I have just visited a maker of workshop tools for vehicle air conditioning. They want a quick coupler valve that joins the low-pressure hose of a charging station to the low-side service port of cars on R1234yf. Mechanics push it on, open it by hand, then charge or evacuate. They expect to sell 20,000 a year as a mid-priced tool.

**Given interfaces**
- Port to SAE J639: nose 12.0 mm across and 4.75 mm long, then a 14.0 mm collar that ends 7.2 mm behind the tip. The port's core pin rests 8.3 to 9.3 mm below the tip and must be pressed to between 10.3 and 11.3 mm.
- Hose: male M12 x 1.5 to SAE J2888, sealing in an ISO 6149-1 seat.

**What it must do**
- Work at 34 bar and from -20 to 80 °C, and not burst at 170 bar.
- Keep the hose sealed whenever it is off the port, whatever the hand control's setting.
- On the port with the control shut, leave the port's core alone and hold 34 bar from either side.
- When open, pass as much as a 2.5 mm bore.
- Open with at most 1 N m and six turns, if the control turns, and stay where it is set. The control must survive 2 N m.
- Release with one hand and at most 30 N, also with 34 bar trapped at the port. The release must survive 150 N.
- Never latch on the 13.0 mm collar of an R134a port, nor accept 16 or 17 mm high-side ports.
- Bear 150 N sideways at the hose end.

**Room and mass**
- Space under bonnets is tight: 55 mm along the port's axis at any setting, including the hose's run, and 32 mm across apart from the hose connection.
- At most 140 g, because it hangs on a thin pipe.

The designer's answer:

## What the port and the pressure ask

34 bar is 3.4 N/mm². On the port's 12 mm nose (113 mm²) it pushes the coupler off with 385 N, so the latch has to lock positively.

The port's core sets the valve's travel. With the control shut, my pin must stay less than 8.3 mm below the port's tip; open, it must reach at least 10.3 mm. The hose must also stay sealed off the port at any setting, so the control alone may not open my valve. The port has to take part.

## The hose leaves sideways

An axial hose with a ring-shaped control round the body would be neat. But the valve's inside already takes 35.8 mm from the mouth, and the hose's thread needs 11.5 mm more. Of the 55 mm allowed, that leaves under 8 mm for the hose's own end and its bend. So the hose leaves at 90 degrees and the knob sits on top.

Close to the body the fitting narrows to a 7.5 mm neck. At the 16.6 mm it has further out, it would reach down to 18.2 mm above the mouth, and the release sleeve rises to 20.7 mm.

At the hose's end, 16.6 mm would be too narrow for the standard's 19 mm spot face, and the spanner flats would leave only 0.5 mm of wall round the seat. So the fitting ends in a round flange, 20 mm across and 3 mm long, which takes in the whole seat.

## Six balls behind a 14 mm collar

A slotted brass collet would save parts. Its fingers would have to spread 0.375 mm within the 7.75 mm long socket. Even 1 mm thick, they strain 3 x 1 x 0.375 / (2 x 7.75²) = 0.9 percent, well past brass's yield.

Six 1/8 inch balls do it instead. The sleeve's cylindrical land, 19.6 mm in bore, holds them to a circle of 19.6 - 2 x 3.175 = 13.25 mm. That grips a 14.0 mm collar and lets a 13.0 mm one slip out. The 14.2 mm socket refuses the high-side ports.

Each ball carries 64 N along the axis and pushes 76 N outward. The land is parallel to the axis, so this push cannot move the sleeve. Pulling the sleeve 3.7 mm brings a 45 degree cone over the balls, which can then open to 14.8 mm. The mechanic must also hold it back to push the coupler on. A lip in each hole keeps the balls in when no port is there.

## A 1 mm screw moves the plunger

The knob runs on M18 x 1 and moves a plunger 4.8 mm in 4.8 turns. A 0.75 mm pitch would need 6.4 turns. A 2 mm pitch would leave about one full thread engaged at the top of the travel, where 2.3 mm of full thread remains. The lead angle is about 1 degree, so the knob stays where it is set.

The worst push comes with pressure only in the port: 3.4 x 62.5 mm² = 212 N on the 8.92 mm plunger, plus 33 N from the valve spring. At a friction of 0.15 the thread and washer together act on an arm of about 2.1 mm, which gives 0.52 N m. A 12 mm plunger would take 0.88 N m before any seal friction, too near the limit.

The knob's web turns between two washers on the plunger's post, with 0.1 mm of end play. The upper washer is riveted on.

## A valve that only a port can open

A valve pin rides in the plunger, and a spring presses its head on a conical seat. As the plunger descends, the pin's nose opens the port's core until a cross pin lands on the port's rim. The nose is then 10.5 mm deep, measured from the rim itself. The plunger's last 1.8 mm carry the seat away from the head. With no port there is no rim, and the valve stays shut.

With the knob back, the nose is 7.5 mm deep, or 7.75 mm if the port is pushed in until its collar meets the body. Pressure from the port could still lift the pin, so a step in the body stops the cross pin after 0.2 mm. The seat's O-ring is squeezed about 0.22 mm against a wall at 30 degrees to the axis, so it lets go only after 0.22 / sin 30° = 0.44 mm.

The open passage is 7.1 mm² between the pin's guide lobes, and the hose fitting has a 3 mm bore. A 2.5 mm bore has 4.9 mm².

## Bar stock for 20,000 a year

Bodies, sleeve and hose fitting are C360 brass, turned on bar-fed lathes and nickel plated. This asks for thread reliefs, lead-ins for the seals and play for the plating. Body and fitting in one piece would need bar about 57 mm across, so the fitting is separate and screws in with M8 x 0.75.

The valve pin and seat retainer are bare C360. The plunger is C260, a brass that bears riveting. The knob is anodised 6061-T6: in brass it would weigh about 20 g more and take the coupler to 146 g. The upper washer is stamped from hard stainless strip.

Balls, shim washer, grooved cross pin and four HNBR O-rings are bought in standard sizes. The stainless springs and the stop ring are wound to order.

## From the inside out

1. Screw the hose fitting into the upper body with sealant, and fold in the post and plunger O-rings.
2. Put the seat O-ring on the valve pin. Load spring and pin into the plunger, screw in the seat retainer and press in the cross pin.
3. Push this cartridge in from below, fit the port O-ring and screw on the lower body.
4. Stick the balls in with grease, slide on spring and sleeve, and snap in the stop ring.
5. Add the shim washer, knob and upper washer, and rivet the post.

## Verdict against the brief

- **Size:** met as modelled. 42.5 mm high with the knob down and 47.3 mm with it up, against 55; 28 mm across, against 32.
- **Mass:** 126 g as modelled. Whether the sleeve lock and bleed button keep within 140 g and 32 mm across is to be checked.
- **Port fit and wrong ports:** met. The R134a collar clears the locked balls by 0.25 mm on diameter. Pushed in by hand, such a port can still meet the pin.
- **Core depth:** met, at most 7.75 mm shut, against 8.3, and 10.5 mm open, within 10.3 to 11.3.
- **Passage and turns:** met by area, 7.1 mm² against 4.9, and with 4.8 turns of the six allowed. What the bends cost in flow is to be tested.
- **Staying where it is set:** met. The thread's lead angle is 1 degree, against more than 8 degrees of friction.
- **Knob torque:** estimated at 0.65 N m with seals and port core; to be tested.
- **Knob at 2 N m:** met. It pulls about 900 N through the 3 mm rivet shank, or 127 MPa. The upper washer's friction also twists the shank with about 0.5 N m. Together that makes about 210 MPa, against roughly 350 for half-hard C260, so the bar must not be annealed.
- **Release at 30 N:** missed under full pressure. The spring takes 12 N, but at 34 bar the balls add 6 x 76 x 0.15 = 68 N, about 80 N in all. On a smooth land the target holds up to nearly 9 bar, but at 34 bar the balls press small dents into the brass, which add to the pull. This is the price of a land that pressure cannot push back. A bleed button under the same hand, working only with the knob shut, must first let the trapped gas out away from the fingers, which leaves the spring's 12 N. Its place and its seal have to be worked out.
- **Release at 150 N:** met with the sleeve unlocked. It stops on a solid shoulder with about 8 MPa, where the brass bears roughly 300. The lock's own strength is still to be shown.
- **Hose pull:** met at the fitting. 150 N x 20.3 mm gives 94 MPa at the fitting's 7 mm thread relief. Tightening adds about 120 MPa, against roughly 300 for half-hard bar. The pull also tilts the coupler on the port, and how deeply the balls then dent the brass land is to be tested.
- **Sealing off the port and from either side, and temperature:** to be tested, also under vacuum. The seat O-ring's hold while the valve opens against unequal pressures needs its own test.
- **170 bar:** to be tested. The plunger then pushes with about 1,060 N and may dish the knob's 0.9 mm web, though the end of the bore still holds the plunger. The latch must then hold 17 x 113 = 1,920 N; whether balls, land and sleeve can has to be worked out first.
- **Hose interface:** met as modelled. The thread and the seat's cone follow the standards, and the flange's end face is flat over 19.4 mm, against the 19 mm of the spot face.
- **Cost:** not costed. Pieces and assembly must be priced at 20,000 a year, and the buyer asked for a target.

One danger and one open question remain. Nothing blocks the sleeve while the knob is open, so the mechanic must shut it first. Forgetting this at 34 bar throws the coupler off with 385 N and lets out flammable refrigerant. With the knob shut, trapped gas still pushes as hard. The sleeve must therefore stay locked, even against 150 N, until the knob is fully shut and the bleed button has let that gas out. How the knob and the button together hold and free it has to be worked out. The model below still lacks this lock and the bleed button, and can't be released before it has both. And if a port's collar ends 1 mm sooner, the valve lifts only 0.8 mm. The bead under its seal then nearly shuts the passage, which needs about 1.5 mm of lift to match a 2.5 mm bore. The buyer must say how much the collars vary; beyond 0.3 mm, the valve's lift and the plunger's travel must grow.

design.py (build123d, millimetres) builds the pieces and their assembly, and ends with product, the parts list, where each made piece names the folder of its shop programs. Its other words: bodies: what moves as one, the first standing still; joins: how the copies of a body hold; joints: a tree, each at 0 in the pose drawn; flexible: thin and springy; stops: copies that meet at the end of a range; loops: pins that close a linkage; springs: their two ends; order: each copy with the way it comes from, and how far; show: about six seconds of the product at work; set: formed after fitting; in_place: wound, tied or threaded where it sits; yearly: how many are made in a year; spec: the ratings, loads, sizes and flows of such a product; lead: screwed in along its way.

FILE: design.py
from math import cos, pi, radians, sin, sqrt, tan

from build123d import *


PLAY, RUN, EDGE, SMALL_EDGE = 0.1, 0.08, 0.3, 0.2  # slip fit, running fit, broken edges
STROKE, PULL = 4.8, 3.7  # travel of plunger and sleeve
LIFT, LIFT_MAX = 1.8, 2  # of the valve pin on a port, and to its stop
LIFT_SHUT = 0.2  # all the lift that the shut knob leaves it: too little to free the seat seal

# The vehicle's port as latched, SAE J639 low side for R1234yf
PORT_NOSE_D, PORT_COLLAR_D, PORT_NOSE_L, PORT_COLLAR_TO = 12, 14, 4.75, 7.2
PORT_TIP_Z, PORT_FLOAT = 12.5, 0.4  # held by the balls, and from there to the floor of the throat
CORE_PRESSED = 10.5  # its valve core rests 8.3 to 9.3 deep, and is pressed to this depth

# M18 x 1 at both ends of the upper body
THREAD_D, PITCH, THREAD_EDGE = 18, 1, 0.7
RELIEF_W, RELIEF_D, RELIEF_BORE = 1.3, 16.6, 18.2

# Lower body and ball lock; the locked balls enclose 13.25, so the 13 mm collar of an R134a port can't latch
SOCKET_D, SOCKET_L, MOUTH_EDGE = PORT_COLLAR_D + 2 * PLAY, PORT_TIP_Z - PORT_NOSE_L, 0.5
PILOT_BORE, PILOT_TO = 16.5, 9.3
BARREL_D, NUT_D, FLANGE_D = 19.5, 20.6, 23.6
NUT_Z, FLANGE_Z, LOWER_H = 8.8, 15.2, 16
BALLS, BALL_D, BALL_HOLE_D = 6, IN / 8, 3.3
BALL_X = (BARREL_D + PLAY - BALL_D) / 2
BALL_BEHIND = sqrt(BALL_D ** 2 - (2 * BALL_X - PORT_COLLAR_D) ** 2) / 2  # from the collar's edge to their centres
BALL_Z = PORT_TIP_Z - PORT_COLLAR_TO - BALL_BEHIND + (BALL_HOLE_D - BALL_D) / 2
LIP_D, LIP_X, DRILL_POINT = 2.8, SOCKET_D / 2 + 0.25, 118  # each hole narrows to a lip that keeps its ball
RING_WIRE, RING_Z, RING_ARC, RING_GRIP = 1, 1.4, 340, 15  # the stop ring is bent tighter than it sits

# Sleeve, with a DIN 82 RGE 1.2 knurl
SLEEVE_Z, TAPER_D, TAPER_H = 1, 22.4, 1.5  # the mouth stands proud of the sleeve's tapered end
SLEEVE_H, SKIRT_D, SKIRT_H, BAND_D, BAND_EDGE, RIM_EDGE = 16, 26, 8.5, 28, 0.5, 0.8
TEETH, KNURL_DEPTH, KNURL_HELIX, KNURL_ROWS, KNURL_FILL = 72, 0.4, 30, 7, 0.95
# Its land locks the balls; the 45 degree cone under it frees them, and rests on the stop ring
LAND_D, SLEEVE_BORE = BARREL_D + PLAY, FLANGE_D + 2 * PLAY
LAND_FROM, LAND_TO = RING_Z + RING_WIRE / sqrt(2) - PLAY / 2 - SLEEVE_Z, NUT_Z - PULL - SLEEVE_Z
BALL_OUT = SLEEVE_Z + LAND_FROM + PULL - BALL_Z - (sqrt(2) - 1) * BALL_D / 2  # from locked to the cone
BALL_IN = BALL_X - sqrt(BALL_D ** 2 - LIP_D ** 2) / 2 - LIP_X  # from locked to the lip

# Upper body, from its lower end
BODY_Z = SOCKET_L + 0.25  # this end stands free: the lower body tightens on the shoulder
BODY_D, BODY_AF, BODY_FROM, BODY_TO, SHOULDER_EDGE, SIDE_Z = 22, 19, LOWER_H - BODY_Z, 23.6, 0.5, 18.5
BLEND, SEAM_R, SEAM_H = 1.5, 1, 0.1  # soft edges of the flats, and the faint seam along one, on body and fitting alike
# Its pilot, bores and O-ring grooves
BODY_H, PILOT_D, PILOT_L = 31.4, PILOT_BORE - PLAY, 1.6
THROAT_D, THROAT_L = PORT_NOSE_D + 2 * PLAY, PORT_TIP_Z + PORT_FLOAT - BODY_Z
FUNNEL_D, FUNNEL_L = 13.4, 1.6  # 20 degrees a side: it rights a tilted port
BORE_D, BORE_L, BACK_D, POST_HOLE_D, SPOTFACE_L = 9, 27.8, 8.6, 6, 0.4
GLAND_D, GLAND_W, GLAND_Z = 15, 2.2, 2.8
GROOVE_D, GROOVE_W, GROOVE_Z = 11.4, 2, 12.7
CHANNEL_D, CHANNEL_W = 9.8, 8.2  # the ring channel keeps the side hole's edge off the plunger
POST_GROOVE_D, POST_GROOVE_W, POST_GROOVE_Z = 7.9, 1.6, 29.4

# Hose fitting, from the body's flat outward
NECK_D, NECK_TO, NECK_ROUND, CONE_TO = 7.5, 4.3, 0.4, 8.2
FITTING_D, FITTING_AF, FITTING_L = 16.6, 14.8, 19  # its flats take a 15 mm spanner
END_D, END_L = 20, 3  # the round flange takes in the hose's seat, and bears its full 19 mm spot face
# Its M8 x 0.75 spigot goes through the body's wall, and tightens on a collar
SPIGOT_D, SPIGOT_PITCH, SPIGOT_ROOT, SPIGOT_L = 8, 0.75, 7, 4.7
COLLAR_D, COLLAR_L, COLLAR_TO, SPIGOT_EDGE, PASSAGE_D = 9.8, 0.6, 1.8, 0.5, 3
# M12 x 1.5 for an SAE J2888 hose, with the ISO 6149-1 seat for its O-ring
HOSE_D, HOSE_PITCH, HOSE_L, HOSE_RELIEF_D, HOSE_RELIEF_W = 12, 1.5, 11.5, 12.2, 2
HOSE_SEAL_D, HOSE_SEAL_L, HOSE_SEAL_ANGLE = 13.8, 2.4, 15
HOSE_SEAL_Z, HOSE_SEAL_FOOT = FITTING_L - HOSE_SEAL_L, HOSE_SEAL_D - 2 * HOSE_SEAL_L * tan(radians(HOSE_SEAL_ANGLE))

# Knob, from the end of its hub, and washers
KNOB_Z, KNOB_D, KNOB_H, RECESS_D, WASHER_D = BODY_Z + BODY_TO, 28, 10.4, 9.7, 9.3
BEVEL_D, BEVEL_H, TOP_EDGE, RIB_DEPTH = 26.6, 1.2, 0.4, 0.5
HUB_D, HUB_H, WEB_Z, WEB_HOLE_D = 20.5, 1.9, 7.9, 4.3
RECESS_L, WASHER_T = 1.6, 1.5  # the stiff washer leads the plunger's pull to the rim of the web
THRUST_D, THRUST_BORE, THRUST_T = 8, 4, 0.3  # DIN 988

# Seat retainer, M7 x 0.5, from its slotted countersunk head up to the conical seat
RETAINER_D, RETAINER_PITCH, RETAINER_ROOT, RETAINER_L, RETAINER_NOSE = 7, 0.5, 6.3, 6.5, 0.5
SUNK_D, SUNK_H, SLOT_W, SLOT_L, OUTLET_D, OUTLET_L = 7.6, 0.5, 1.5, 0.8, 4.7, 1.2
SUNK_RIM = SUNK_H - (SUNK_D - RETAINER_D) / 2
SEAT_D, SEAT_ANGLE = 4.2, 60

# Cross pin, ISO 8742: three ridges grip the drilled hole. The port's rim lifts the valve pin by it
CROSS_PIN_D, CROSS_PIN_L, RIDGE_H = 1.5, 10, 0.05
PIN_Z, CROSS_PIN_Z = PORT_TIP_Z - CORE_PRESSED - LIFT, CORE_PRESSED + CROSS_PIN_D / 2
CROSS_PIN_TOP = PIN_Z + CORE_PRESSED + CROSS_PIN_D
# With the knob shut its ends lie under this step of the body, so the port's pressure can't open the valve
LOCK_D, LOCK_L = 10.6, CROSS_PIN_TOP + STROKE + LIFT_SHUT - BODY_Z

# Plunger, from its open end; its slim length keeps the cross hole off the O-ring and lets the gas behind it
PLUNGER_Z = CROSS_PIN_TOP + LIFT_MAX
PLUNGER_D, POST_D, JOURNAL_D, SHANK_D = BORE_D - RUN, POST_HOLE_D - RUN, THRUST_BORE - PLAY, 3
SEALING_L, SLIM_FROM, SLIM_D, LEAD_IN = 8.3, 9.6, 8.2, 0.5
PLUNGER_L = BODY_Z + BORE_L - STROKE - PLUNGER_Z
POST_TO = KNOB_Z + WEB_Z - THRUST_T - PLUNGER_Z
JOURNAL_TO = KNOB_Z + KNOB_H - RECESS_L + PLAY - PLUNGER_Z  # leaves the knob its end play
SHANK_TO = JOURNAL_TO + WASHER_T
CHAMBER_D, CHAMBER_L, TAPPED_L, GUIDE_D, GUIDE_L = RETAINER_D - RETAINER_PITCH, 15.7, 7.3, 3.5, 20.5
CROSS_HOLE_D, CROSS_HOLE_Z = 2.5, BODY_Z + SIDE_Z - PLUNGER_Z
# Its riveted tip
RIVET_D, RIVET_H, RIVET_ROUND, DIMPLE_D = 4, 0.5, 0.4, 1.6

# Valve pin, from its tip
PIN_L, NOSE_D, BOSS_D, BOSS_L, WAIST_D, TAIL_D = 32, 2.5, 3.4, 3, 2.2, GUIDE_D - 2 * PLAY
BOSS_FROM, BOSS_TO = CROSS_PIN_Z - BOSS_L / 2, CROSS_PIN_Z + BOSS_L / 2
NOSE_TO, WAIST_FROM = BOSS_FROM - (BOSS_D - NOSE_D), BOSS_TO + (BOSS_D - WAIST_D)
# Three lobes guide it in the retainer, and the gas passes the flats between them
LOBES, LOBE_D, LOBE_FLAT, LOBE_FROM, LOBE_TO = 3, SEAT_D - PLAY, 1.15, 15.3, 16.3
LOBE_RAMP = (LOBE_D - WAIST_D) / 2
# The head's cone lands on the seat, metal on metal; the seat seal under it is then squeezed 17 percent
HEAD_D, HEAD_FOOT, HEAD_Z, HEAD_TO = 5.6, 5.1, PLUNGER_Z + RETAINER_L - PIN_Z, 21.2
HEAD_FROM = HEAD_Z - (HEAD_D - HEAD_FOOT) / 2 / tan(radians(SEAT_ANGLE / 2))
# The bead backs three quarters of the seal's cord, so the hose's pressure can't blow it out as the valve opens
SEAL_GROOVE_D, SEAL_GROOVE_W, BEAD_D, BEAD_L = 2.1, 1.4, LOBE_D, 0.25
BEAD_TO = HEAD_FROM - SEAL_GROOVE_W
BEAD_FROM = BEAD_TO - BEAD_L
WAIST_TO = BEAD_FROM - (BEAD_D - WAIST_D) / 2

# Springs, of 9.4 to 12.3 N and 16 to 33 N, and O-rings (bore, cord)
SLEEVE_SPRING = dict(outer=23.2, wire=1.1, active_coils=1.5, free_length=22, fitted_length=FLANGE_Z - SLEEVE_Z - LAND_TO)
VALVE_SPRING = dict(outer=5.4, wire=0.8, active_coils=4.5, free_length=10.5, fitted_length=PLUNGER_Z + CHAMBER_L - PIN_Z - HEAD_TO)
PORT_RING, PLUNGER_RING, POST_RING, SEAT_RING = (11.8, 1.8), (8.5, 1.5), (6, 1.2), (2, 1.3)

UP, CUT, KEEP = (Align.CENTER, Align.CENTER, Align.MIN), Mode.SUBTRACT, Mode.INTERSECT


def turned(*corners, mode=Mode.ADD):
    """Revolves an outline of (diameter, z) corners that is closed along the axis."""
    with BuildSketch(Plane.XZ) as half:
        Polygon((0, corners[0][1]), *[(d / 2, z) for d, z in corners], (0, corners[-1][1]), align=None)
    revolve(half.sketch, Axis.Z, mode=mode)


def step(d, z0, z1, mode=Mode.ADD):
    """A plain diameter, or a bore, from z0 to z1."""
    turned((d, z0), (d, z1), mode=mode)


def about(z, width):
    """Both walls of a groove."""
    return z - width / 2, z + width / 2


def point(d, angle=DRILL_POINT):
    """Length of a drill's point."""
    return d / 2 / tan(radians(angle / 2))


def rims(piece, *places):
    """The round edges at these (diameter, z)."""
    return [e for e in piece.edges().filter_by(GeomType.CIRCLE) for d, z in places
            if abs(2 * e.radius - d) + abs(e.arc_center.Z - z) < 0.001]


def flats(d, across, height):
    """Cuts four flats that blend into the diameter d; the one on -x carries the seam."""
    with BuildSketch() as section:
        Circle(d / 2)
        Rectangle(across, across, mode=KEEP)
        fillet(section.vertices(), BLEND)
        with Locations((SEAM_R - SEAM_H - across / 2, 0)):
            Circle(SEAM_R)
    extrude(section.sketch, height, mode=KEEP)


def make_upper_body():
    with BuildPart() as body:
        step(PILOT_D, 0, PILOT_L)
        step(RELIEF_D, PILOT_L, BODY_H)
        step(BODY_D, BODY_FROM, BODY_TO)
        step(THREAD_D, PILOT_L, BODY_FROM - RELIEF_W)
        step(THREAD_D, BODY_TO + RELIEF_W, BODY_H)
        chamfer(rims(body, (THREAD_D, PILOT_L), (THREAD_D, BODY_H)), THREAD_EDGE)
        chamfer(rims(body, (PILOT_D, 0), (BODY_D, BODY_FROM)), EDGE)
        chamfer(rims(body, (BODY_D, BODY_TO)), SHOULDER_EDGE)
        flats(BODY_D, BODY_AF, BODY_H)
        turned((FUNNEL_D, 0), (THROAT_D, FUNNEL_L), (THROAT_D, THROAT_L), mode=CUT)
        for d, depth in (LOCK_D, LOCK_L), (BORE_D, SIDE_Z), (BACK_D, BORE_L):
            step(d, 0, depth, CUT)
        with Locations((0, 0, BODY_H)):
            CounterBoreHole(POST_HOLE_D / 2, BACK_D / 2, SPOTFACE_L)
        step(GLAND_D, *about(GLAND_Z, GLAND_W), CUT)
        step(GROOVE_D, *about(GROOVE_Z, GROOVE_W), CUT)
        step(CHANNEL_D, *about(SIDE_Z, CHANNEL_W), CUT)
        step(POST_GROOVE_D, *about(POST_GROOVE_Z, POST_GROOVE_W), CUT)
        with Locations(Plane.YZ * Pos(0, SIDE_Z, BODY_AF / 2)):
            Hole(SPIGOT_D / 2, BODY_AF / 2)
    return body.part


def make_lower_body():
    with BuildPart() as ball_hole:
        turned((LIP_D, SOCKET_D / 4), (LIP_D, LIP_X), (BALL_HOLE_D, LIP_X + point(BALL_HOLE_D - LIP_D)), (BALL_HOLE_D, BARREL_D))
    with BuildPart() as body:
        step(BARREL_D, 0, NUT_Z)
        step(NUT_D, NUT_Z, FLANGE_Z)
        step(FLANGE_D, FLANGE_Z, LOWER_H)
        Hole(SOCKET_D / 2)
        step(PILOT_BORE, SOCKET_L, PILOT_TO, CUT)
        step(THREAD_D, PILOT_TO, LOWER_H, CUT)
        step(RELIEF_BORE, PILOT_TO, PILOT_TO + RELIEF_W, CUT)
        chamfer(rims(body, (SOCKET_D, 0)), MOUTH_EDGE)
        chamfer(rims(body, (BARREL_D, 0), (FLANGE_D, LOWER_H)), EDGE)
        with Locations((0, 0, RING_Z)):
            Torus(BARREL_D / 2, RING_WIRE / 2, mode=CUT)
        with Locations((0, 0, BALL_Z)), PolarLocations(0, BALLS):
            add(ball_hole.part, rotation=(0, 90, 0), mode=CUT)
    return body.part


def make_hose_fitting():
    floor = FITTING_L - HOSE_L
    with BuildPart() as fitting:
        turned((COLLAR_D, 0), (COLLAR_D, COLLAR_L), (NECK_D, COLLAR_TO), (NECK_D, NECK_TO), (FITTING_D, CONE_TO),
               (FITTING_D, FITTING_L - END_L))
        fillet(rims(fitting, (NECK_D, COLLAR_TO), (NECK_D, NECK_TO)), NECK_ROUND)
        flats(FITTING_D, FITTING_AF, FITTING_L)
        step(END_D, FITTING_L - END_L, FITTING_L)
        chamfer(rims(fitting, (END_D, FITTING_L - END_L), (END_D, FITTING_L)), EDGE)
        step(SPIGOT_ROOT, -RELIEF_W, 0)
        step(SPIGOT_D, -SPIGOT_L, -RELIEF_W)
        chamfer(rims(fitting, (SPIGOT_D, -SPIGOT_L)), SPIGOT_EDGE)
        Hole(PASSAGE_D / 2)
        step(HOSE_D, floor, FITTING_L, CUT)
        step(HOSE_RELIEF_D, floor, floor + HOSE_RELIEF_W, CUT)
        turned((0, HOSE_SEAL_Z - point(HOSE_SEAL_FOOT, 90)), (HOSE_SEAL_FOOT, HOSE_SEAL_Z), (HOSE_SEAL_D, FITTING_L), mode=CUT)
    return fitting.part


def make_sleeve():
    root = BAND_D - 2 * KNURL_DEPTH
    wide = pi * root / TEETH
    high = wide / tan(radians(KNURL_HELIX))
    first = (SKIRT_H + SLEEVE_H) / 2 - (KNURL_ROWS - 1) * high / 4
    rows = [Pos(0, 0, first + n * high / 2) * Rot(0, 0, n * 180 / TEETH) for n in range(KNURL_ROWS)]
    with BuildPart() as diamond:
        with BuildSketch(Plane.YZ.offset(root / 2 * cos(pi / TEETH))) as foot:
            Polygon((wide / 2, 0), (0, high / 2), (-wide / 2, 0), (0, -high / 2))
            scale(by=KNURL_FILL)
        loft([foot.sketch.face(), Vertex(BAND_D / 2, 0, 0)])
    with BuildPart() as sleeve:
        turned((TAPER_D, 0), (SKIRT_D, TAPER_H), (SKIRT_D, SKIRT_H))
        step(root, SKIRT_H, SLEEVE_H)
        turned((LAND_D + 2 * LAND_FROM, 0), (LAND_D, LAND_FROM), (LAND_D, LAND_TO), mode=CUT)
        step(SLEEVE_BORE, LAND_TO, SLEEVE_H, CUT)
        chamfer(rims(sleeve, (SLEEVE_BORE, SLEEVE_H)), EDGE)
        chamfer(rims(sleeve, (LAND_D, LAND_TO)), SMALL_EDGE)
        with Locations(*rows), PolarLocations(0, TEETH):
            add(diamond.part)
        lower, upper = BAND_D - 2 * BAND_EDGE, BAND_D - 2 * RIM_EDGE  # both chamfers cut through the knurl
        half = (SLEEVE_H - RIM_EDGE - SKIRT_H + BAND_EDGE) / 2
        turned((lower, 0), (lower, SKIRT_H), (lower + 2 * half, SKIRT_H + half), (upper, SLEEVE_H), mode=KEEP)
    return sleeve.part


def make_knob():
    with BuildPart() as knob:
        step(HUB_D, 0, HUB_H)
        turned((BEVEL_D, HUB_H), (KNOB_D, HUB_H + BEVEL_H), (KNOB_D, KNOB_H))
        step(THREAD_D, 0, WEB_Z, CUT)
        step(RELIEF_BORE, WEB_Z - RELIEF_W, WEB_Z, CUT)
        with Locations((0, 0, KNOB_H)):
            CounterBoreHole(WEB_HOLE_D / 2, RECESS_D / 2, RECESS_L)
        chamfer(rims(knob, (KNOB_D, KNOB_H)), TOP_EDGE)
        chamfer(rims(knob, (HUB_D, 0)), EDGE)
        with BuildSketch(), PolarLocations(KNOB_D / 2, TEETH):  # DIN 82 RAA 1.2 knurl
            RegularPolygon(RIB_DEPTH, 4)
        extrude(amount=KNOB_H, mode=CUT)
    return knob.part


def make_plunger():
    top = SHANK_TO + RIVET_H
    with BuildPart() as plunger:
        turned((PLUNGER_D, 0), (PLUNGER_D, SEALING_L), (SLIM_D, SLIM_FROM), (SLIM_D, PLUNGER_L))
        turned((POST_D, PLUNGER_L), (POST_D, POST_TO - LEAD_IN), (POST_D - LEAD_IN, POST_TO))
        step(JOURNAL_D, POST_TO, JOURNAL_TO)
        turned((SHANK_D, JOURNAL_TO), (SHANK_D, SHANK_TO - (RIVET_D - SHANK_D) / 2), (RIVET_D, SHANK_TO), (RIVET_D, top))
        turned((0, SHANK_TO - point(DIMPLE_D)), (DIMPLE_D, SHANK_TO), (DIMPLE_D, top), mode=CUT)
        fillet(rims(plunger, (RIVET_D, top), (DIMPLE_D, top)), RIVET_ROUND)
        chamfer(rims(plunger, (PLUNGER_D, 0)), SMALL_EDGE)
        step(RETAINER_D, 0, TAPPED_L, CUT)
        chamfer(rims(plunger, (RETAINER_D, 0)), SUNK_H)
        step(CHAMBER_D, 0, CHAMBER_L, CUT)
        turned((GUIDE_D, 0), (GUIDE_D, GUIDE_L), (0, GUIDE_L + point(GUIDE_D)), mode=CUT)
        with Locations(Plane.YZ * Pos(0, CROSS_HOLE_Z)):
            Hole(CROSS_HOLE_D / 2)
    return plunger.part


def make_valve_pin():
    with BuildPart() as pin:
        turned((NOSE_D, 0), (NOSE_D, NOSE_TO), (BOSS_D, BOSS_FROM), (BOSS_D, BOSS_TO), (WAIST_D, WAIST_FROM),
               (WAIST_D, WAIST_TO), (BEAD_D, BEAD_FROM), (BEAD_D, BEAD_TO))
        turned((WAIST_D, LOBE_FROM - LOBE_RAMP), (LOBE_D, LOBE_FROM), (LOBE_D, LOBE_TO), (WAIST_D, LOBE_TO + LOBE_RAMP))
        with BuildSketch(Plane.XY.offset(WAIST_FROM)):
            Circle(HEAD_D / 2)
            RegularPolygon(LOBE_FLAT, LOBES, major_radius=False, mode=CUT)
        extrude(amount=WAIST_TO - WAIST_FROM, mode=CUT)
        step(SEAL_GROOVE_D, BEAD_TO, HEAD_FROM)
        turned((HEAD_FOOT, HEAD_FROM), (HEAD_D, HEAD_Z), (HEAD_D, HEAD_TO))
        step(TAIL_D, HEAD_TO, PIN_L)
        chamfer(rims(pin, (NOSE_D, 0), (TAIL_D, PIN_L)), EDGE)
        with Locations(Plane.YZ * Pos(0, CROSS_PIN_Z)):
            Hole(CROSS_PIN_D / 2)
    return pin.part

def make_seat_retainer():
    with BuildPart() as retainer:
        turned((SUNK_D, 0), (SUNK_D, SUNK_RIM), (RETAINER_D, SUNK_H))
        step(RETAINER_ROOT, SUNK_H, RETAINER_L)
        step(RETAINER_D, SUNK_H + RELIEF_W, RETAINER_L - RETAINER_NOSE)
        chamfer(rims(retainer, (RETAINER_D, RETAINER_L - RETAINER_NOSE)), EDGE)
        with Locations((0, 0, RETAINER_L)):
            CounterSinkHole(SEAT_D / 2, HEAD_D / 2, counter_sink_angle=SEAT_ANGLE)
        turned((OUTLET_D, 0), (OUTLET_D, OUTLET_L), (0, OUTLET_L + point(OUTLET_D)), mode=CUT)
        Box(SLOT_W, PLUNGER_D, SLOT_L, align=UP, mode=CUT)  # for a forked tube that passes over the pin
    return retainer.part


def make_ring(d, bore, height):
    with BuildPart() as ring:
        Cylinder(d / 2, height, align=UP)
        Hole(bore / 2)
    return ring.part


def make_top_washer():
    with BuildPart() as washer:
        Cylinder(WASHER_D / 2, WASHER_T, align=UP)
        with Locations((0, 0, WASHER_T)):  # the rivet fills the countersink
            CounterSinkHole((SHANK_D + PLAY) / 2, RIVET_D / 2, counter_sink_angle=90)
    return washer.part


def make_spring(coil):
    return make_ring(coil["outer"], coil["outer"] - 2 * coil["wire"], coil["fitted_length"])


def make_stop_ring():
    with BuildPart() as ring:
        with BuildSketch(Plane.XZ), Locations((BARREL_D / 2, 0)):
            Circle(RING_WIRE / 2)
        revolve(axis=Axis.Z, revolution_arc=RING_ARC)
    return ring.part

def make_o_ring(bore, cord):
    with BuildPart() as ring:
        Torus((bore + cord) / 2, cord / 2)
    return ring.part


def make_ball():
    with BuildPart() as ball:
        Sphere(BALL_D / 2)
    return ball.part


def make_cross_pin():
    with BuildPart() as pin:
        Cylinder(CROSS_PIN_D / 2, CROSS_PIN_L)
        with PolarLocations(CROSS_PIN_D / 2, 3, start_angle=30):
            Cylinder(RIDGE_H, CROSS_PIN_L / 3)
    return pin.part


BALL_WAYS = {n + 1: Vector(cos(2 * pi * n / BALLS), sin(2 * pi * n / BALLS)) for n in range(BALLS)}
BALL_AT = {n: way * BALL_X + Vector(0, 0, BALL_Z) for n, way in BALL_WAYS.items()}

if __name__ == "__main__":
    assembly = Compound(children=[
        Location((0, 0, BODY_Z)) * make_upper_body(),  # Upper body-1
        Location((0, 0, 0)) * make_lower_body(),  # Lower body-1
        Location((BODY_AF / 2, 0, BODY_Z + SIDE_Z), (0, 90, 0)) * make_hose_fitting(),  # Hose fitting-1
        Location((0, 0, SLEEVE_Z)) * make_sleeve(),  # Sleeve-1
        Location((0, 0, SLEEVE_Z + LAND_TO)) * make_spring(SLEEVE_SPRING),  # Sleeve spring-1
        Location((0, 0, RING_Z)) * make_stop_ring(),  # Stop ring-1
        *[Location(at) * make_ball() for at in BALL_AT.values()],  # Ball
        Location((0, 0, KNOB_Z)) * make_knob(),  # Knob-1
        Location((0, 0, PLUNGER_Z)) * make_plunger(),  # Plunger-1
        Location((0, 0, PLUNGER_Z + POST_TO)) * make_ring(THRUST_D, THRUST_BORE, THRUST_T),  # Thrust washer-1
        Location((0, 0, PLUNGER_Z + JOURNAL_TO)) * make_top_washer(),  # Top washer-1
        Location((0, 0, PIN_Z)) * make_valve_pin(),  # Valve pin-1
        Location((0, 0, PIN_Z + CROSS_PIN_Z), (0, 90, 0)) * make_cross_pin(),  # Cross pin-1
        Location((0, 0, PIN_Z + HEAD_TO)) * make_spring(VALVE_SPRING),  # Valve spring-1
        Location((0, 0, PIN_Z + HEAD_FROM - SEAT_RING[1] / 2)) * make_o_ring(*SEAT_RING),  # Seat seal-1
        Location((0, 0, PLUNGER_Z)) * make_seat_retainer(),  # Seat retainer-1
        Location((0, 0, BODY_Z + GLAND_Z)) * make_o_ring(*PORT_RING),  # Port O-ring-1
        Location((0, 0, BODY_Z + GROOVE_Z)) * make_o_ring(*PLUNGER_RING),  # Plunger O-ring-1
        Location((0, 0, BODY_Z + POST_GROOVE_Z)) * make_o_ring(*POST_RING),  # Post O-ring-1
    ])


def thread(male, z0, z1, d=THREAD_D, pitch=PITCH):
    return {"male": male, "d": d, "pitch": pitch, "from": [0, 0, z0], "to": [0, 0, z1]}


def joint(name, kind, on, at, axis, span, **more):
    return {"name": name, "type": kind, "on": on, "moves": name, "at": at, "axis": axis, "range": span, **more}


ABOVE, BELOW, SIDE = [0, 0, 1], [0, 0, -1], [1, 0, 0]
SHUT, WORKING_BAR = 360 * STROKE / PITCH, 34
BRASS = {"material": "brass C360", "finish": "brass"}
PLATED = {"material": "brass C360", "finish": "nickel"}
STAINLESS = {"material": "stainless steel 304", "finish": "stainless steel"}
HARD = {"material": "stainless spring steel 301", "finish": "stainless steel"}
HNBR = {"material": "rubber HNBR", "finish": "green rubber"}

product = {
    "name": "Low-side refrigerant service coupler",
    "yearly": 20000,
    "pieces": {
        "Upper body": {"folder": "upper_body", **PLATED, "threads": [
            thread(True, PILOT_L, BODY_FROM - RELIEF_W), thread(True, BODY_H, BODY_TO + RELIEF_W),
            {"male": False, "d": SPIGOT_D, "pitch": SPIGOT_PITCH, "from": [BODY_AF / 2, 0, SIDE_Z], "to": [CHANNEL_D / 2, 0, SIDE_Z]}]},
        "Lower body": {"folder": "lower_body", **PLATED, "threads": [thread(False, LOWER_H, PILOT_TO + RELIEF_W)]},
        "Hose fitting": {"folder": "hose_fitting", **PLATED, "threads": [
            thread(True, -SPIGOT_L, -RELIEF_W, SPIGOT_D, SPIGOT_PITCH),
            thread(False, HOSE_SEAL_Z, FITTING_L - HOSE_L + HOSE_RELIEF_W, HOSE_D, HOSE_PITCH)]},
        "Sleeve": {"folder": "sleeve", **PLATED},
        "Knob": {"folder": "knob", "material": "aluminium 6061-T6", "finish": "#34479a anodised aluminium",
                 "threads": [thread(False, 0, WEB_Z - RELIEF_W)]},
        "Plunger": {"folder": "plunger", "material": "brass C260", "finish": "nickel", "set": True,
                    "threads": [thread(False, SUNK_H, TAPPED_L, RETAINER_D, RETAINER_PITCH)]},
        "Valve pin": {"folder": "valve_pin", **BRASS},
        "Seat retainer": {"folder": "seat_retainer", **BRASS, "threads": [
            thread(True, RETAINER_L - RETAINER_NOSE, SUNK_H + RELIEF_W, RETAINER_D, RETAINER_PITCH)]},
        "Top washer": {"folder": "top_washer", **HARD},
        "Sleeve spring": {"folder": "sleeve_spring", **STAINLESS},
        "Valve spring": {"folder": "valve_spring", **STAINLESS},
        "Stop ring": {"folder": "stop_ring", **HARD, "flexible": True},
        "Ball": {"bought": f"BALL {BALL_D}", "material": "stainless steel 420", "finish": "stainless steel"},
        "Thrust washer": {"bought": f"DIN 988 shim washer {THRUST_BORE} x {THRUST_D} x {THRUST_T}, A2", **STAINLESS},
        "Cross pin": {"bought": f"ISO 8742 centre-grooved pin {CROSS_PIN_D} x {CROSS_PIN_L}, A1",
                      "material": "stainless steel 303", "finish": "stainless steel"},
        "Port O-ring": {"bought": "ORING %gx%g" % PORT_RING, **HNBR},
        "Plunger O-ring": {"bought": "ORING %gx%g" % PLUNGER_RING, **HNBR},
        "Post O-ring": {"bought": "ORING %gx%g" % POST_RING, **HNBR},
        "Seat seal": {"bought": "ORING %gx%g" % SEAT_RING, **HNBR},  # 80 Shore A
    },
    "bodies": {
        "frame": ["Upper body-1", "Lower body-1", "Hose fitting-1"],
        "sleeve": ["Sleeve-1"],
        "knob": ["Knob-1"],
        "plunger": ["Plunger-1", "Thrust washer-1", "Top washer-1", "Seat retainer-1", "Valve spring-1"],
        "valve": ["Valve pin-1", "Seat seal-1", "Cross pin-1"],
        **{f"ball {n}": [f"Ball-{n}"] for n in BALL_AT},
    },
    "joins": [
        ["Hose fitting-1", "Upper body-1", "glue"],  # screwed in at 6 N m, with anaerobic refrigerant sealant
        ["Lower body-1", "Upper body-1", "glue"],  # screwed on at 15 N m, with anaerobic locker
        ["Seat retainer-1", "Plunger-1", "glue"],  # screwed in at 0.6 N m, with anaerobic refrigerant sealant
        ["Plunger-1", "Top washer-1", "stake"],
        ["Cross pin-1", "Valve pin-1", "press"],
        ["Stop ring-1", "Lower body-1", "snap"],
    ],
    "joints": [
        joint("knob", "screw", "frame", [0, 0, KNOB_Z], ABOVE, [0, SHUT], pitch=PITCH),
        joint("plunger", "turn-slide", "frame", [0, 0, BODY_Z + SIDE_Z], ABOVE, {"slide": [0, STROKE]}),
        joint("valve", "turn-slide", "plunger", [0, 0, PLUNGER_Z + CHAMBER_L], ABOVE, {"slide": [0, LIFT_MAX]}),
        joint("sleeve", "turn-slide", "frame", [0, 0, BALL_Z], ABOVE, {"slide": [0, PULL]}),
        # The port moves the balls, which can also roll in their holes
        *[joint(f"ball {n}", "slide", "frame", at, BALL_WAYS[n], [-BALL_IN, BALL_OUT], after={"sleeve.slide": PULL}, holds_by="load")
          for n, at in BALL_AT.items()],
    ],
    # The knob's web turns between its two washers with 0.1 of end play
    "loops": [{"between": ["knob", "plunger"], "at": [0, 0, KNOB_Z + WEB_Z], "axis": ABOVE}],
    "stops": [
        {"joint": "knob", "at": 0, "between": ["Knob-1", "Upper body-1"]},
        {"joint": "plunger.slide", "at": STROKE, "between": ["Plunger-1", "Upper body-1"]},
        {"joint": "valve.slide", "at": 0, "between": ["Valve pin-1", "Seat retainer-1"]},
        {"joint": "valve.slide", "at": LIFT_MAX, "between": ["Cross pin-1", "Seat retainer-1"]},
        {"joint": "sleeve.slide", "at": 0, "between": ["Sleeve-1", "Stop ring-1"]},
        {"joint": "sleeve.slide", "at": PULL, "between": ["Sleeve-1", "Lower body-1"]},
        *[{"joint": f"ball {n}", "at": end, "between": [f"Ball-{n}", copy]}
          for n in BALL_AT for end, copy in ((-BALL_IN, "Lower body-1"), (BALL_OUT, "Sleeve-1"))],
    ],
    "springs": [
        {"copy": "Sleeve spring-1", "from": ["frame", [0, 0, FLANGE_Z]], "to": ["sleeve", [0, 0, SLEEVE_Z + LAND_TO]]},
        {"copy": "Valve spring-1", "from": ["plunger", [0, 0, PLUNGER_Z + CHAMBER_L]], "to": ["valve", [0, 0, PIN_Z + HEAD_TO]]},
    ],
    "order": [
        {"put": ["Upper body-1"]},
        {"put": ["Hose fitting-1"], "from": SIDE, "travel": 10, "lead": SPIGOT_PITCH, "at": [0, 0, BODY_Z + SIDE_Z]},
        {"put": ["Post O-ring-1"], "from": ABOVE, "travel": 10},  # the body's O-rings are folded into their grooves
        {"put": ["Plunger O-ring-1"], "from": BELOW, "travel": 20},
        {"group": "poppet", "steps": [
            {"put": ["Valve pin-1"]},
            {"put": ["Seat seal-1"], "from": BELOW, "travel": 25}]},  # stretched over lobes and bead on a thimble
        {"group": "cartridge", "steps": [
            {"put": ["Plunger-1"]},
            {"put": ["Valve spring-1"], "from": BELOW, "travel": 20},
            {"put": ["@poppet"], "from": BELOW, "travel": 25},
            {"put": ["Seat retainer-1"], "from": BELOW, "travel": 25, "lead": RETAINER_PITCH, "at": [0, 0, 0]},
            {"put": ["Cross pin-1"], "from": SIDE, "travel": 15}]},  # pressed to a stop that centres it
        {"put": ["@cartridge"], "from": BELOW, "travel": 40},
        {"put": ["Port O-ring-1"], "from": BELOW, "travel": 15},
        {"put": ["Lower body-1"], "from": BELOW, "travel": 20, "lead": PITCH, "at": [0, 0, 0]},  # in a collet, up to the shoulder
        *[{"put": [f"Ball-{n}"], "from": way, "travel": 10} for n, way in BALL_WAYS.items()],  # stuck in with grease
        {"put": ["Sleeve spring-1"], "from": BELOW, "travel": 20},
        {"put": ["Sleeve-1"], "from": BELOW, "travel": 20},
        {"put": ["Stop ring-1"], "in_place": "opened"},  # spread over the mouth while the sleeve is held back
        {"put": ["Thrust washer-1"], "from": ABOVE, "travel": 10},
        {"put": ["Knob-1"], "from": ABOVE, "travel": 20, "lead": PITCH, "at": [0, 0, 0]},
        {"put": ["Top washer-1"], "from": ABOVE, "travel": 10},  # orbitally riveted, on a slotted tube that backs the plunger
    ],
    "show": [
        {"move": {"knob": SHUT}, "seconds": 1.8},
        {"move": {"sleeve.slide": PULL}, "seconds": 0.6},
        {"move": {f"ball {n}": BALL_OUT for n in BALL_AT}, "seconds": 0.3},
        {"move": {f"ball {n}": 0 for n in BALL_AT}, "seconds": 0.3},
        {"move": {"sleeve.slide": 0}, "seconds": 0.5},
        {"move": {"knob": 360 * LIFT / PITCH}, "seconds": 1.5, "steady": True},
        {"move": {"knob": 0, "valve.slide": LIFT}, "seconds": 0.9, "steady": True},
    ],
    "spec": {
        "size": [42.5, 28, 42.5], "grams": 126,
        "mates": [["Hose fitting-1", f"M{HOSE_D}x{HOSE_PITCH}"]],  # the socket also mates, with the SAE J639 port
        "work": [{"drive": "knob", "by": "hand", "out": "plunger.slide", "travel": STROKE, "newtons": 250}],
        "loads": [{"joint": "knob", "newton_metres": 2}, {"joint": "sleeve.slide", "newtons": 150},
                  {"on": "Hose fitting-1", "newtons": 150, "way": BELOW, "at": [BODY_AF / 2 + FITTING_L, 0, BODY_Z + SIDE_Z]},
                  *[{"in": copy, "bar": WORKING_BAR} for copy in ("Upper body-1", "Hose fitting-1", "Plunger-1")]],
        # Round the plunger and the valve pin the passage is a ring with at least the area of this bore
        "flows": [{"of": "refrigerant R1234yf", "bar": WORKING_BAR, "bore": PASSAGE_D,
                   "in": [BODY_AF / 2 + FITTING_L - 1, 0, BODY_Z + SIDE_Z], "out": [0, SOCKET_D / 4, 1],
                   "open": {"knob": 0, "valve.slide": LIFT}, "shut": {"knob": SHUT, "valve.slide": LIFT_SHUT}}],
    },
}
